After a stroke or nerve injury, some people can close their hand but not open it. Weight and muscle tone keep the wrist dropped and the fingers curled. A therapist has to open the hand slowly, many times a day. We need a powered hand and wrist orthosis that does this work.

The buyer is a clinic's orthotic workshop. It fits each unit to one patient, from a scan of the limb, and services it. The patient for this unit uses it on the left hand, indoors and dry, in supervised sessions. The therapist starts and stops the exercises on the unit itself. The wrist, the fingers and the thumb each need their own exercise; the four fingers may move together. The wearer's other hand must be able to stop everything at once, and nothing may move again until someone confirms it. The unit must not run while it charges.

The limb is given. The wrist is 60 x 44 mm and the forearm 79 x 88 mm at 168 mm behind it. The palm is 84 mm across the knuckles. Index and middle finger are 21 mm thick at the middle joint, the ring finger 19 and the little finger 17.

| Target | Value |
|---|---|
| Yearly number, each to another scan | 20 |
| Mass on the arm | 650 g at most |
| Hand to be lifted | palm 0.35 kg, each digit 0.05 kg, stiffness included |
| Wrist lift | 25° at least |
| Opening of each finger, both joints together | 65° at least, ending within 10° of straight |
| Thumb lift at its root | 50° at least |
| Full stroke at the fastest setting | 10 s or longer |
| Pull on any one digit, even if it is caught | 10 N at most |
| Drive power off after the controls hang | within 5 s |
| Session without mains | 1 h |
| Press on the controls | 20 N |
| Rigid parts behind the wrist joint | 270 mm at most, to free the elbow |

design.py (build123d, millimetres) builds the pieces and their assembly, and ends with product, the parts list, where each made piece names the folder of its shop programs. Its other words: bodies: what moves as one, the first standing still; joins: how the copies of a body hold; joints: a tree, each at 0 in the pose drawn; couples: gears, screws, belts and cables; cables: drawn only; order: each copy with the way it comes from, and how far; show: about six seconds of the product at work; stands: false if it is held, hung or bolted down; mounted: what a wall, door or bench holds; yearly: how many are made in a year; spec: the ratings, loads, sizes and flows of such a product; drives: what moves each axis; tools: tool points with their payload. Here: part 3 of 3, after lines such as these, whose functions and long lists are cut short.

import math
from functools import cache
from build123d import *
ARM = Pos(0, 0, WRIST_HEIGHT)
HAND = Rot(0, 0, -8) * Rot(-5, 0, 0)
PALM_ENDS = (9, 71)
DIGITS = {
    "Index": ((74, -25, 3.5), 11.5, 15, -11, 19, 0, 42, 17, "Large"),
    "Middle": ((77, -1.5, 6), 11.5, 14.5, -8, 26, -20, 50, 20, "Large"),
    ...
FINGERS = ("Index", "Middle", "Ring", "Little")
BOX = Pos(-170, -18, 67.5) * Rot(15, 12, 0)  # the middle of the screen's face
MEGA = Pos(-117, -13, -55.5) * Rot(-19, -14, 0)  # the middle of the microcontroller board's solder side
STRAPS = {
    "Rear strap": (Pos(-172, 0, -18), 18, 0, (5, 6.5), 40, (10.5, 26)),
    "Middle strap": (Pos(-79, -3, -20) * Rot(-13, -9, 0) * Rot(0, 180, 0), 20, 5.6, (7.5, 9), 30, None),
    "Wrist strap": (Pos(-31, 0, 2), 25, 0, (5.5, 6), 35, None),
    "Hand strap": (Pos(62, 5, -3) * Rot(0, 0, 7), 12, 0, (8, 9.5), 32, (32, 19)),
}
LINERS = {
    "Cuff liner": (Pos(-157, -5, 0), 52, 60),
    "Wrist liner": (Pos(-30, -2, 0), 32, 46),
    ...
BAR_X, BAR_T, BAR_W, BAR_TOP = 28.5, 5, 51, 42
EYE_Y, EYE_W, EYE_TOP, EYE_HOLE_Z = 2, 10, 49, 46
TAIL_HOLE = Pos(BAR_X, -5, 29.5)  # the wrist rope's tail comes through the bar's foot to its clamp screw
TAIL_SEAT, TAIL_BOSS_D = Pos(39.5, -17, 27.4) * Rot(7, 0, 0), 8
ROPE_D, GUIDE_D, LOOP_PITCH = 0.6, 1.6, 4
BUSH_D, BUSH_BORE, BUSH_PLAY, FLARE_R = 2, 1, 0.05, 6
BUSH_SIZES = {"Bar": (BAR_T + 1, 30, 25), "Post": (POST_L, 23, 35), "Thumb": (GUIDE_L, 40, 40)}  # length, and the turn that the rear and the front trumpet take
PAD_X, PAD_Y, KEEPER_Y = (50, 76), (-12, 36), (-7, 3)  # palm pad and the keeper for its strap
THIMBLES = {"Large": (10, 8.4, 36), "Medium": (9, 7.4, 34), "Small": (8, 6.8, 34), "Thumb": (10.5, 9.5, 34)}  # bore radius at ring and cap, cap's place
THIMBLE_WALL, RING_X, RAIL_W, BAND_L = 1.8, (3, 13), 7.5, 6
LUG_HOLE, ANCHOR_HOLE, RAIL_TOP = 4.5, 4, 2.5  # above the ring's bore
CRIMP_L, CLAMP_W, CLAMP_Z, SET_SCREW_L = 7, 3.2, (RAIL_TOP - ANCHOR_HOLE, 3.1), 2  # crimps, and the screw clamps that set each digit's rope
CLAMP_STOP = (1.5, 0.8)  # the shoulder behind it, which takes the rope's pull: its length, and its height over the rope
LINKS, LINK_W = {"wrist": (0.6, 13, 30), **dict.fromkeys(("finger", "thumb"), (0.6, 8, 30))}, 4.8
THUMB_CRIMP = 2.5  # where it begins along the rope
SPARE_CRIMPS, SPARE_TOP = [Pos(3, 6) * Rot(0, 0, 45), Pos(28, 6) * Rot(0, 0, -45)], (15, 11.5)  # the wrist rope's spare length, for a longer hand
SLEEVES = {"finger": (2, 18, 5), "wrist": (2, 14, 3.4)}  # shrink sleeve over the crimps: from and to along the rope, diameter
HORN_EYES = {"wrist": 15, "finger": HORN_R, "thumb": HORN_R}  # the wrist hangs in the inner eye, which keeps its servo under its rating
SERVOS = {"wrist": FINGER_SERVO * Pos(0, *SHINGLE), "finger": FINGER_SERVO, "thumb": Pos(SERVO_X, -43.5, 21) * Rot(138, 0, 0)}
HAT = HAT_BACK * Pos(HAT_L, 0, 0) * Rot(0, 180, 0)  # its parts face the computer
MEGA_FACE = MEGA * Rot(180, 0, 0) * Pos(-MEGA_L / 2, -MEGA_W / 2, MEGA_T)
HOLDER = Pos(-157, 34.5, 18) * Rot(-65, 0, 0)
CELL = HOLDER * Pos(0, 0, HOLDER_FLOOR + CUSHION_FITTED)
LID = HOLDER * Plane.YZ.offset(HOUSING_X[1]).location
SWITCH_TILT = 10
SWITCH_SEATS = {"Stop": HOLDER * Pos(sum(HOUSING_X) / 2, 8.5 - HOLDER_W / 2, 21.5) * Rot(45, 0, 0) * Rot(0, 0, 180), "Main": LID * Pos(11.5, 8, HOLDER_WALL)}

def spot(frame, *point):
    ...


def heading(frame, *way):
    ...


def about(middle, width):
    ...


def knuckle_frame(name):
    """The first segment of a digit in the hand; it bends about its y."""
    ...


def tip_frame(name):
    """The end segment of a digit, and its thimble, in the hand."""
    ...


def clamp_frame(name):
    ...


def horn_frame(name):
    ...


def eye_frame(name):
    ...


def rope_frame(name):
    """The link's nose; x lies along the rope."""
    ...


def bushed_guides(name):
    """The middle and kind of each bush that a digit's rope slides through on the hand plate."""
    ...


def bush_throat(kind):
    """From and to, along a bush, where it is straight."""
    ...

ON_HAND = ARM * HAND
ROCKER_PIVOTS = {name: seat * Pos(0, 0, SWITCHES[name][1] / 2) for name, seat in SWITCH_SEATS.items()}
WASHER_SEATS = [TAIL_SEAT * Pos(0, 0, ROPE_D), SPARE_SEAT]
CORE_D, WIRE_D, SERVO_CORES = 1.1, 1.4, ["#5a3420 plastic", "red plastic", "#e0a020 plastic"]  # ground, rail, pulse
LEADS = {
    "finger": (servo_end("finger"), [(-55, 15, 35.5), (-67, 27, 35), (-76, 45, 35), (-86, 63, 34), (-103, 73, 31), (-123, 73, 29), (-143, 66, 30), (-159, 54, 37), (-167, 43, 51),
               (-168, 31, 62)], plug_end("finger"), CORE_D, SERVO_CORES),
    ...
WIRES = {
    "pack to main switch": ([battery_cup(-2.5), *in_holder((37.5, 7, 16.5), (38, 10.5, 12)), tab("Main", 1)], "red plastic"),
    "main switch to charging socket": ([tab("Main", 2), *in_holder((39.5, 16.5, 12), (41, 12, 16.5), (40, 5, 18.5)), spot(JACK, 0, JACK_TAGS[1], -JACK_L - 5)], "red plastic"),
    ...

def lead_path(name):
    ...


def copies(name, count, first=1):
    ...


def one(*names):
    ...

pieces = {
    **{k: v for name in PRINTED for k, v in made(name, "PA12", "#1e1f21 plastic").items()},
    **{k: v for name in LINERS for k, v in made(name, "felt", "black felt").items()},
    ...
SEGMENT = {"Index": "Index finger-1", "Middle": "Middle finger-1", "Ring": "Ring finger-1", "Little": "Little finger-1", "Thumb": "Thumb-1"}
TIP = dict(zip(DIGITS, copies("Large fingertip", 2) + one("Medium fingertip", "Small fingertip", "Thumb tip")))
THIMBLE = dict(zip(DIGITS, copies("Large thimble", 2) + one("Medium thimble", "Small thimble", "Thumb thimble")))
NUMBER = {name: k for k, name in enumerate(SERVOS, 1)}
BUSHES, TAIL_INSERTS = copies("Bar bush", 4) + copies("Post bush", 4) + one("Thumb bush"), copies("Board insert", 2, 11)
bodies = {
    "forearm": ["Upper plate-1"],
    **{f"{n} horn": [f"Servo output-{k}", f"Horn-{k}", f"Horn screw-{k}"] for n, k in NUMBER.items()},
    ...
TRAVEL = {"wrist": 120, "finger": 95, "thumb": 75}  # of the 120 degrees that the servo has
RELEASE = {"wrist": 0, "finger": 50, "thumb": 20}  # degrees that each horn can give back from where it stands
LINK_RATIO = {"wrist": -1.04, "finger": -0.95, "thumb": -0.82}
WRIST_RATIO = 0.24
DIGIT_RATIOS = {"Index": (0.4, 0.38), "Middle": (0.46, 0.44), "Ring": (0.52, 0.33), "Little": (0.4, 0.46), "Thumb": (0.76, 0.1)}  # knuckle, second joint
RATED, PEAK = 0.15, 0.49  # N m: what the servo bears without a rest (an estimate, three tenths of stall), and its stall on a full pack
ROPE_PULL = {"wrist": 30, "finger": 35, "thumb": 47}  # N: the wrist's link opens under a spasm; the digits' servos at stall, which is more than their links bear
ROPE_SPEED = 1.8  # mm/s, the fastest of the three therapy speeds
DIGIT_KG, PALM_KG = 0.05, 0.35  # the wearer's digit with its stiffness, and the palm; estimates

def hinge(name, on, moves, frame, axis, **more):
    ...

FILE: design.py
def span(channel, ratio=1):
    return [round(-RELEASE[channel] * ratio, 2), round((TRAVEL[channel] - RELEASE[channel]) * ratio, 2)]


def channel_of(digit):
    return "thumb" if digit == "Thumb" else "finger"


def pulled(joint, channel, ratio):
    """A horn pulls its snap link, and the link the ropes."""
    return {"follows": joint, "drive": f"{channel} rope eye", "ratio": ratio / LINK_RATIO[channel], "cable": True}


joints = [hinge(f"{n} servo", "forearm", f"{n} horn", ARM * horn_frame(n), (0, 0, 1), range=span(n)) for n in SERVOS]
joints += [hinge("wrist", "forearm", "hand", ARM, (0, -1, 0), range=span("wrist", WRIST_RATIO))]
joints += [hinge(f"{n} rope eye", f"{n} horn", f"{n} link", ARM * eye_frame(n), (0, 0, 1), range=sorted(span(n, LINK_RATIO[n]))) for n in SERVOS]
couples = [{"follows": f"{n} rope eye", "drive": f"{n} servo", "ratio": LINK_RATIO[n], "cable": True} for n in SERVOS]  # the taut rope steers each link
couples += [pulled("wrist", "wrist", WRIST_RATIO)]
for n in DIGITS:
    digit, channel = n.lower(), channel_of(n)
    knuckle_ratio, second_ratio = DIGIT_RATIOS[n]
    joints += [hinge(f"{digit} knuckle", "hand", digit, ON_HAND * knuckle_frame(n), (0, -1, 0), range=span(channel, knuckle_ratio)),
               hinge(f"{digit} second joint", digit, f"{digit} tip", ON_HAND * tip_frame(n), (0, -1, 0), range=span(channel, second_ratio))]
    couples += [pulled(f"{digit} knuckle", channel, knuckle_ratio), pulled(f"{digit} second joint", channel, second_ratio)]
joints += [hinge(f"{name.lower()} switch", "forearm", f"{name.lower()} rocker", ARM * pivot, (0, -1, 0), range=[0, 2 * SWITCH_TILT],
                 holds_by=one(f"{name} switch", f"{name} switch rocker")) for name, pivot in ROCKER_PIVOTS.items()]


def taut(corners):
    """A rope that is straight between its corners (body, point) and turns each of them on a radius."""
    way = []
    for k, ((body, a), (next_body, b)) in enumerate(zip(corners, corners[1:])):
        along, back = (b - a).normalized(), min(2, (b - a).length / 2)
        for owner, point in ((body, a + along * back * (k > 0)), (next_body, b - along * back * (k < len(corners) - 2))):
            if not way or (point - way[-1][1]).length > 0.3:
                way.append([owner, point, along])
    return {"d": ROPE_D, "finish": "steel", "through": way}


def from_link(channel, side, level=0):
    """One strand from inside a snap link's nose, round the wire, and through the crimp behind it."""
    rope = ARM * rope_frame(channel)
    start, end = SLEEVES[channel][:2] if channel in SLEEVES else (THUMB_CRIMP, THUMB_CRIMP + CRIMP_L)
    turn = (LINKS[channel][0] + ROPE_D) / 2 + 0.1
    return [(f"{channel} link", spot(rope, x, y * side, level)) for x, y in ((-turn, 0), (-turn, turn), (0.3, turn), (start - 0.3, 0.35), (end + 0.5, 0.35))]


def to_thimble(name):
    """Over the hand and the first segment, and through the thimble's guide and clamp; the tail, which bears no load, is turned back through the front lug."""
    digit, tip, clamp = name.lower(), ON_HAND * tip_frame(name), ON_HAND * clamp_frame(name)
    ring, _, place = THIMBLES[DIGITS[name][8]]
    corners = [("hand", spot(ON_HAND * guide, x + way * FLARE_R * math.tan(math.radians(flare / 2)), 0, 0))
               for guide, kind in bushed_guides(name) for x, way, flare in zip(bush_throat(kind), (-1, 1), BUSH_SIZES[kind][1:])]
    near, far = [[spot(tip, x, y, ring + ANCHOR_HOLE) for x in (place, place + BAND_L + 1.2)] for y in about(0, LOOP_PITCH)]
    out = [spot(tip, x, 0, ring + LUG_HOLE) for x in RING_X] + [spot(clamp, x, 0, 0) for x in about(0, CRIMP_L + 2 * CLAMP_STOP[0])] + near
    back = [spot(clamp, CRIMP_L / 2 + 0.5, 1.5 * ROPE_D, 0)] + far
    # The rope spans the first segment in the air; one point of that span counts with it
    return corners + [(digit, corners[-1][1] * 0.3 + out[0] * 0.7)] + [(f"{digit} tip", p) for p in out + back[::-1]]


def to_tail_screw():
    """Through both holes of the eye, down behind the bar and through its foot, and round the screw under its washer."""
    (back, front), (far, near), clear = about(BAR_X, BAR_T), about(EYE_Y, -LOOP_PITCH), 1.2
    eye = [(back, far), (front + clear, far), (front + clear, near), (back - clear, near)]
    foot = [spot(TAIL_HOLE, x, 0, 0) for x in (-BAR_T / 2 - clear, BAR_T / 2 + 0.5)]
    points = [Vector(x, y, EYE_HOLE_Z) for x, y in eye]
    points += [points[-1] + (foot[0] - points[-1]) * share + Vector(clear - ROPE_D, 0, 0) for share in (0.25, 0.75)] + foot
    points += [spot(TAIL_SEAT * Rot(0, 0, turn), reach, 0, ROPE_D / 2) for turn, reach in ((110, 5), (30, 2.2), (-50, 2.2), (-130, 2.2), (-180, 4.5))]
    return [("hand", spot(ON_HAND, *p)) for p in points]


def spare_length():
    rope = ARM * rope_frame("wrist")
    first, last = ([rope * crimp * Pos(x, 0, 0) for x in about(0, CRIMP_L + 1)] for crimp in SPARE_CRIMPS)
    frames = [rope * Pos(-1.2, 1.2, 0.5) * Rot(0, 0, 60), *first, rope * Pos(SPARE_TOP), *last, rope * Pos(33, 0.7) * Rot(0, 0, -50)]
    return {"d": ROPE_D, "finish": "steel", "through": [["wrist link", f.position, heading(f, 1, 0, 0)] for f in frames]}


def wire(points, finish):
    path = Edge.make_spline(points)
    return {"d": WIRE_D, "finish": finish, "through": [["forearm", spot(ARM, *(path @ (k / 6))), path % (k / 6)] for k in range(7)]}


def cores(name):
    """A lead as one sheathed cable, or as its cores, which lie round its middle."""
    path, (d, finishes) = lead_path(name), LEADS[name][3:]
    steps, turn = round(path.length / 9), 360 / len(finishes)
    spread = 0.52 * d / math.sin(math.radians(turn / 2)) if len(finishes) > 1 else 0
    ways = [(path @ (k / steps), path % (k / steps)) for k in range(steps + 1)]
    frames = [ARM * Plane(at, x_dir=way.cross(Vector(0, 0, 1)), z_dir=way).location for at, way in ways]
    return [{"d": d, "finish": finish, "through": [["forearm", spot(f * Rot(0, 0, turn * k), spread, 0, 0), heading(f, 0, 0, 1)] for f in frames]}
            for k, finish in enumerate(finishes)]


# Rails
#   7.4 V, 5 A: the pack (6 A, protected), by its leads and plug to the main switch. On, that feeds the supply lead (four cores of 0.5 mm2, to J1);
#     off, it joins the pack to the charging socket, for an 8.4 V 1 A lithium charger. So nothing runs while the charger charges.
#   Servo rail, 7.4 V, 3.6 A with all three stalled: a 5 A fuse, the stop switch (on two of those cores), which breaks this current itself, and Q1.
#     A latch holds Q1 off after each stop, start-up or overload, until the wearer confirms on the screen; the computer reads latch and rail,
#     and arms it only with all three pulses at "released", so no servo can snatch.
#   5.1 V, 3 A: a 2 A fuse and U1, by the feed lead (J8) to the computer (1 A), which feeds the screen (0.2 A) and, by the USB lead, the microcontroller (0.1 A).
# Each servo holds its motor, driver and potentiometer, and has no brake: with the rail cut, a hand can turn it back. Its end points are programmed
# into it, so a wrong pulse can't drive it past them. Its three-core lead, cut to reach its own keyed socket, brings rail, ground and pulse: thumb J4, finger J5, wrist J6.
# Each servo has a comparator of its own (U5), which clears the latch at 0.6 A, half of stall, with no program in the way. The watchdog U6 clears it
# within 3 s when the computer or the microcontroller hangs. U3 measures the currents and the pack: the computer rests a servo that has worked over its rating, and shuts down at 6.8 V.
# The touch panel and the screen are on the computer's header. The computer commands the microcontroller by the USB lead,
# and that sends the three pulses (pins 11 to 13) and its ground by the four-core signal lead to J3.
# Each digit's rope is set to length at its thimble's clamp, and the wrist's under the tail screw, which also shifts its 29 degrees into flexion for a dropped hand.
# A digit that is caught, set short or pulled past straight takes 8 N at most, 0.2 N m at its knuckle: then its own rope slips through the clamp, and at last comes free.
# The snap links unhook the hand's pieces from the cuff.
cables = [taut(from_link("finger", side, level) + to_thimble(n)) for n, side, level in zip(FINGERS, (1, -1, -1, 1), (0.35, 0.35, -0.35, -0.35))]
cables += [taut(from_link("thumb", 1) + to_thimble("Thumb")), taut(from_link("thumb", -1))]
cables += [taut(from_link("wrist", -1) + to_tail_screw()), taut(from_link("wrist", 1)), spare_length()]
cables += [core for name in LEADS for core in cores(name)] + [wire(*way) for way in WIRES.values()]

# The inserts are knurled and melted in; they are drawn plain
joins = [[c, "Servo cradle-1", "press"] for c in copies("Insert M2", 9)]
joins += [[c, "Upper plate-1", "press"] for c in copies("Insert M3", 4) + copies("Board insert", 4)]
joins += [[c, "Lower plate-1", "press"] for c in copies("Board insert", 4, 5)]
joins += [[c, "Battery holder-1", "press"] for c in copies("Board insert", 2, 9)]
joins += [[c, "Hand plate-1", "press"] for c in TAIL_INSERTS] + [[c, "Hand plate-1", "stake"] for c in BUSHES]
joins += [[f"Rope clamp-{k}", THIMBLE[n], "glue"] for k, n in enumerate(DIGITS, 1)]  # so that it stays in its pocket when its rope has slipped out

joins += [[*one(a, b), "glue"] for a, b in zip(LINERS, ("Upper plate", "Upper plate", "Lower plate", "Hand plate", "Palm pad"))]
# Each strap is sewn round one bar of its shell, and is drawn tight round the other; two of them tie a second shell to the limb
joins += [[*one(a, b), "sew"] for a, b in zip(STRAPS, ("Upper plate", "Lower plate", "Upper plate", "Hand plate"))]
joins += [[*one(a, b), "tie"] for a, b in (("Rear strap", "Lower plate"), ("Hand strap", "Palm pad"))]
SOCKET_COPIES, PLUG_COPIES = (copies(f"Servo {half}", 3) + one(f"Signal {half}", f"Supply {half}") for half in ("socket", "plug"))
joins += [[c, "Power board-1", "solder"] for c in SOCKET_COPIES + ["Board header-1"]]
# Plugs, headers and the card hold by their contacts' springs; all are drawn size on size
joins += [[a, b, "press"] for a, b in zip(PLUG_COPIES, SOCKET_COPIES)]
joins += [[*one(a, b), "press"] for a, b in (
    ("Battery plug", "Battery socket"), ("Memory card", "Computer"), ("Pulse plug", "Pulse socket strip"), ("Feed plug", "Computer power socket"),
    ("USB-A plug", "Computer USB socket"), ("USB-C plug", "Microcontroller USB socket"))]
joins += [[*one(a, b), how] for a, b, how in (
    ("Screen board", "Upper plate", "snap"), ("Battery cushion", "Battery holder", "glue"), ("Battery", "Battery holder", "snap"),
    ("Battery socket", "Battery holder", "glue"), ("Stop switch", "Battery holder", "snap"), ("Main switch", "Switch lid", "snap"),
    ("Battery protection", "Battery", "glue"), ("Battery cover", "Battery", "glue"), ("Tape", "Signal conduit", "glue"))]  # the tape laps over the conduit's end; it is drawn butted
COMPUTER_PARTS = one("Computer header", "Computer small header", "Computer network socket", "Computer power socket")
COMPUTER_PARTS += copies("Computer USB socket", 2) + copies("Computer video socket", 2)
CONTROLLER_PARTS = one("Pulse socket strip", "End socket strip", "Microcontroller jack", "Microcontroller USB socket") + copies("Socket strip", 5)
joins += [[c, "Computer-1", "solder"] for c in COMPUTER_PARTS] + [[c, "Microcontroller-1", "solder"] for c in CONTROLLER_PARTS]


def put(names, frame=Pos(), way=(0, 0, 1), travel=40):
    return {"put": names, "from": heading(frame, *way), "travel": travel}


def servo_steps(name):
    k, frame = NUMBER[name], SERVOS[name]
    return [put(copies("Insert M2", 3, 3 * k - 2), frame, (0, 1, 0), 15),
            {"group": f"{name} servo", "steps": [{"put": [f"Servo case-{k}", f"Servo output-{k}", f"Horn-{k}"]}, put([f"Horn screw-{k}"], frame, travel=10)]},
            put([f"@{name} servo"], frame, (0, 1, 0)), put(copies("Lug screw", 3, 3 * k - 2), frame, (0, 1, 0), 20)]


order = [
    {"put": ["Upper plate-1"]}, put(copies("Insert M3", 2), travel=10), put(copies("Insert M3", 2, 3), HOLDER, travel=10), put(copies("Board insert", 4), BOX),
    put(["Servo cradle-1"]), put(copies("Cradle screw", 2), travel=20), *servo_steps("finger"), *servo_steps("wrist"), *servo_steps("thumb"),
    {"group": "holder", "steps": [
        {"put": ["Battery holder-1"]}, put(copies("Board insert", 2, 9), LID, travel=10), put(["Battery socket-1"], HOLDER, (-1, 0, 0), 15),
        put(one("Stop switch", "Stop switch rocker"), SWITCH_SEATS["Stop"], travel=25),
        {"group": "lid", "steps": [{"put": ["Switch lid-1"]}, put(one("Main switch", "Main switch rocker"), LID, travel=20), put(["Charging socket-1"], LID, travel=20),
                                   put(["Charging socket nut-1"], LID, (0, 0, -1), 20)]},
        put(["@lid"], LID, travel=20), put(copies("Board screw", 2, 5), LID, travel=15)]},
    put(["@holder"], HOLDER), put(copies("Holder screw", 2), HOLDER, travel=20),
    put(["Battery cushion-1"], HOLDER, travel=15),     {"group": "pack", "steps": [{"put": one("Battery", "Battery protection")}, put(["Battery cover-1"], CELL, travel=15)]},
    put(["@pack"], HOLDER, (-1, 0, 0), 70),
    {"put": ["Computer-1", *COMPUTER_PARTS], "path": [heading(BOX, 0, 0, 1) * 0.4, heading(BOX, -1, 0, 0) * 90]},
    {"put": ["Memory card-1"], "path": [heading(BOX, 1, 0, 0) * 17.5, heading(BOX, 0, 0, 1) * 30]}, put(copies("Standoff", 4), BOX),
    {"group": "power board", "steps": [{"put": ["Power board-1"]}, put(["Board header-1", *SOCKET_COPIES], HAT, travel=15)]},
    put(["@power board"], BOX), put(copies("Board screw", 4), BOX, travel=25), put(one("Screen board", "Screen frame", "Screen glass", "Screen tail"), BOX),
    put(one("Cuff liner", "Wrist liner"), way=(0, 0, -1), travel=70),
    {"group": "lower", "steps": [
        {"put": ["Lower plate-1"]}, put(["Trough liner-1"], MEGA), put(copies("Board insert", 4, 5), MEGA_FACE, travel=10), put(copies("Spacer", 4), MEGA_FACE, travel=10),
        put(["Microcontroller-1", *CONTROLLER_PARTS], MEGA_FACE), put(copies("Microcontroller screw", 4), MEGA_FACE, travel=20)]},
    {"group": "hand plate", "steps": [
        {"put": ["Hand plate-1"]}, *[put([insert], HAND * seat, travel=10) for insert, seat in zip(TAIL_INSERTS, WASHER_SEATS)],
        *[put([bush], HAND * bushed_guides(n)[0][0], (1, 0, 0), 9) for n, bush in zip(FINGERS, BUSHES)],
        *[put([bush], HAND * bushed_guides(n)[-1][0], (1, 0, 0), 17) for n, bush in zip(DIGITS, BUSHES[4:])], put(["Hand liner-1"], HAND, (0, 0, -1), 50)]},
    {"group": "palm pad", "steps": [{"put": ["Palm pad-1"]}, put(["Palm liner-1"], HAND, travel=20)]},
    put(one("Forearm", "Stand rod", "Palm") + list(SEGMENT.values()) + list(TIP.values()), way=(0, 0, -1), travel=90),
    put(["@lower"], MEGA_FACE, travel=60), put(["@hand plate"], HAND, travel=60), put(["@palm pad"], HAND, (0, 0, -1)),
    *[{"put": [f"{name}-1"], "in_place": "threaded"} for name in STRAPS],
    *[put([THIMBLE[n]], HAND * tip_frame(n), (1, 0, 0), 55) for n in reversed(DIGITS)],
    {"put": ["Snap link-1", *copies("Digit snap link", 2)], "in_place": "opened"},
    {"put": copies("Crimp", 3) + one("Finger rope sleeve", "Wrist rope sleeve"), "in_place": "threaded"},
    *[put([f"{piece}-{k}"], HAND * tip_frame(n), travel=8) for k, n in enumerate(DIGITS, 1) for piece in ("Rope clamp", "Clamp plug", "Clamp screw")],
    *[put([f"{piece}-{k}"], HAND * seat, travel=10) for k, seat in enumerate(WASHER_SEATS, 1) for piece in ("Tail washer", "Tail screw")],
    put(PLUG_COPIES + ["Feed plug-1"], BOX, (0, 1, 0), 12), put(["Battery plug-1"], HOLDER, (-1, 0, 0), 12), put(["Pulse plug-1"], MEGA_FACE, travel=15),
    put(["USB-A plug-1"], BOX, (-1, 0, 0), 20), put(["USB-C plug-1"], MEGA_FACE, (-1, 0, 0), 20),
    # Each conduit opens along its slit, closes over its lead and snaps into its clip; the slit isn't drawn
    {"put": one("Finger conduit", "Thumb conduit", "Signal conduit"), "in_place": "opened"}, {"put": ["Tape-1"], "in_place": "wound"},
]

tools = [{"on": THIMBLE[n], "at": spot(ON_HAND * tip_frame(n), THIMBLES[DIGITS[n][8]][2], 0, 0), "payload_kg": DIGIT_KG} for n in DIGITS]
tools += [{"on": "Palm pad-1", "at": spot(ON_HAND, sum(PALM_ENDS) / 2, sum(PAD_Y) / 2, 0), "payload_kg": PALM_KG}]
loads = [{"on": f"Servo case-{k}", "newtons": ROPE_PULL[n], "way": heading(rope_frame(n), 1, 0, 0), "at": (ARM * horn_frame(n)).position} for n, k in NUMBER.items()]
loads += [{"on": "Hand plate-1", "newtons": ROPE_PULL["wrist"], "way": heading(rope_frame("wrist"), -1, 0, 0), "at": spot(ON_HAND, BAR_X, EYE_Y, EYE_HOLE_Z)},
          {"on": "Screen glass-1", "newtons": 20, "way": heading(BOX, 0, 0, -1), "at": spot(ARM * BOX, -38, 20, 0)}]

product = {
    "name": "Cable-driven hand and wrist rehabilitation orthosis",
    "yearly": 20,
    "pieces": pieces, "bodies": bodies, "joins": joins, "joints": joints, "couples": couples, "cables": cables, "order": order, "tools": tools,
    "drives": [{"joint": f"{n} servo", "by": [f"Servo case-{k}", f"Servo output-{k}"], "rated": RATED, "peak": PEAK, "brake": False,
                "speed": round(math.degrees(ROPE_SPEED / HORN_EYES[n]), 1)} for n, k in NUMBER.items()],
    "show": [{"move": {"finger servo": -50, "thumb servo": -20}, "seconds": 0.9}, {"move": {"finger servo": 45}, "seconds": 1.4}, {"move": {"thumb servo": 55}, "seconds": 1},
             {"move": {"finger servo": 0, "thumb servo": 0}, "seconds": 0.8}, {"move": {"wrist servo": 120}, "seconds": 1.3}, {"move": {"wrist servo": 0}, "seconds": 1}],
    "stands": False, "mounted": ["Stand rod-1"],
    "spec": {"grams": 557, "volts": 7.4, "run_hours": 1, "loads": loads},
}
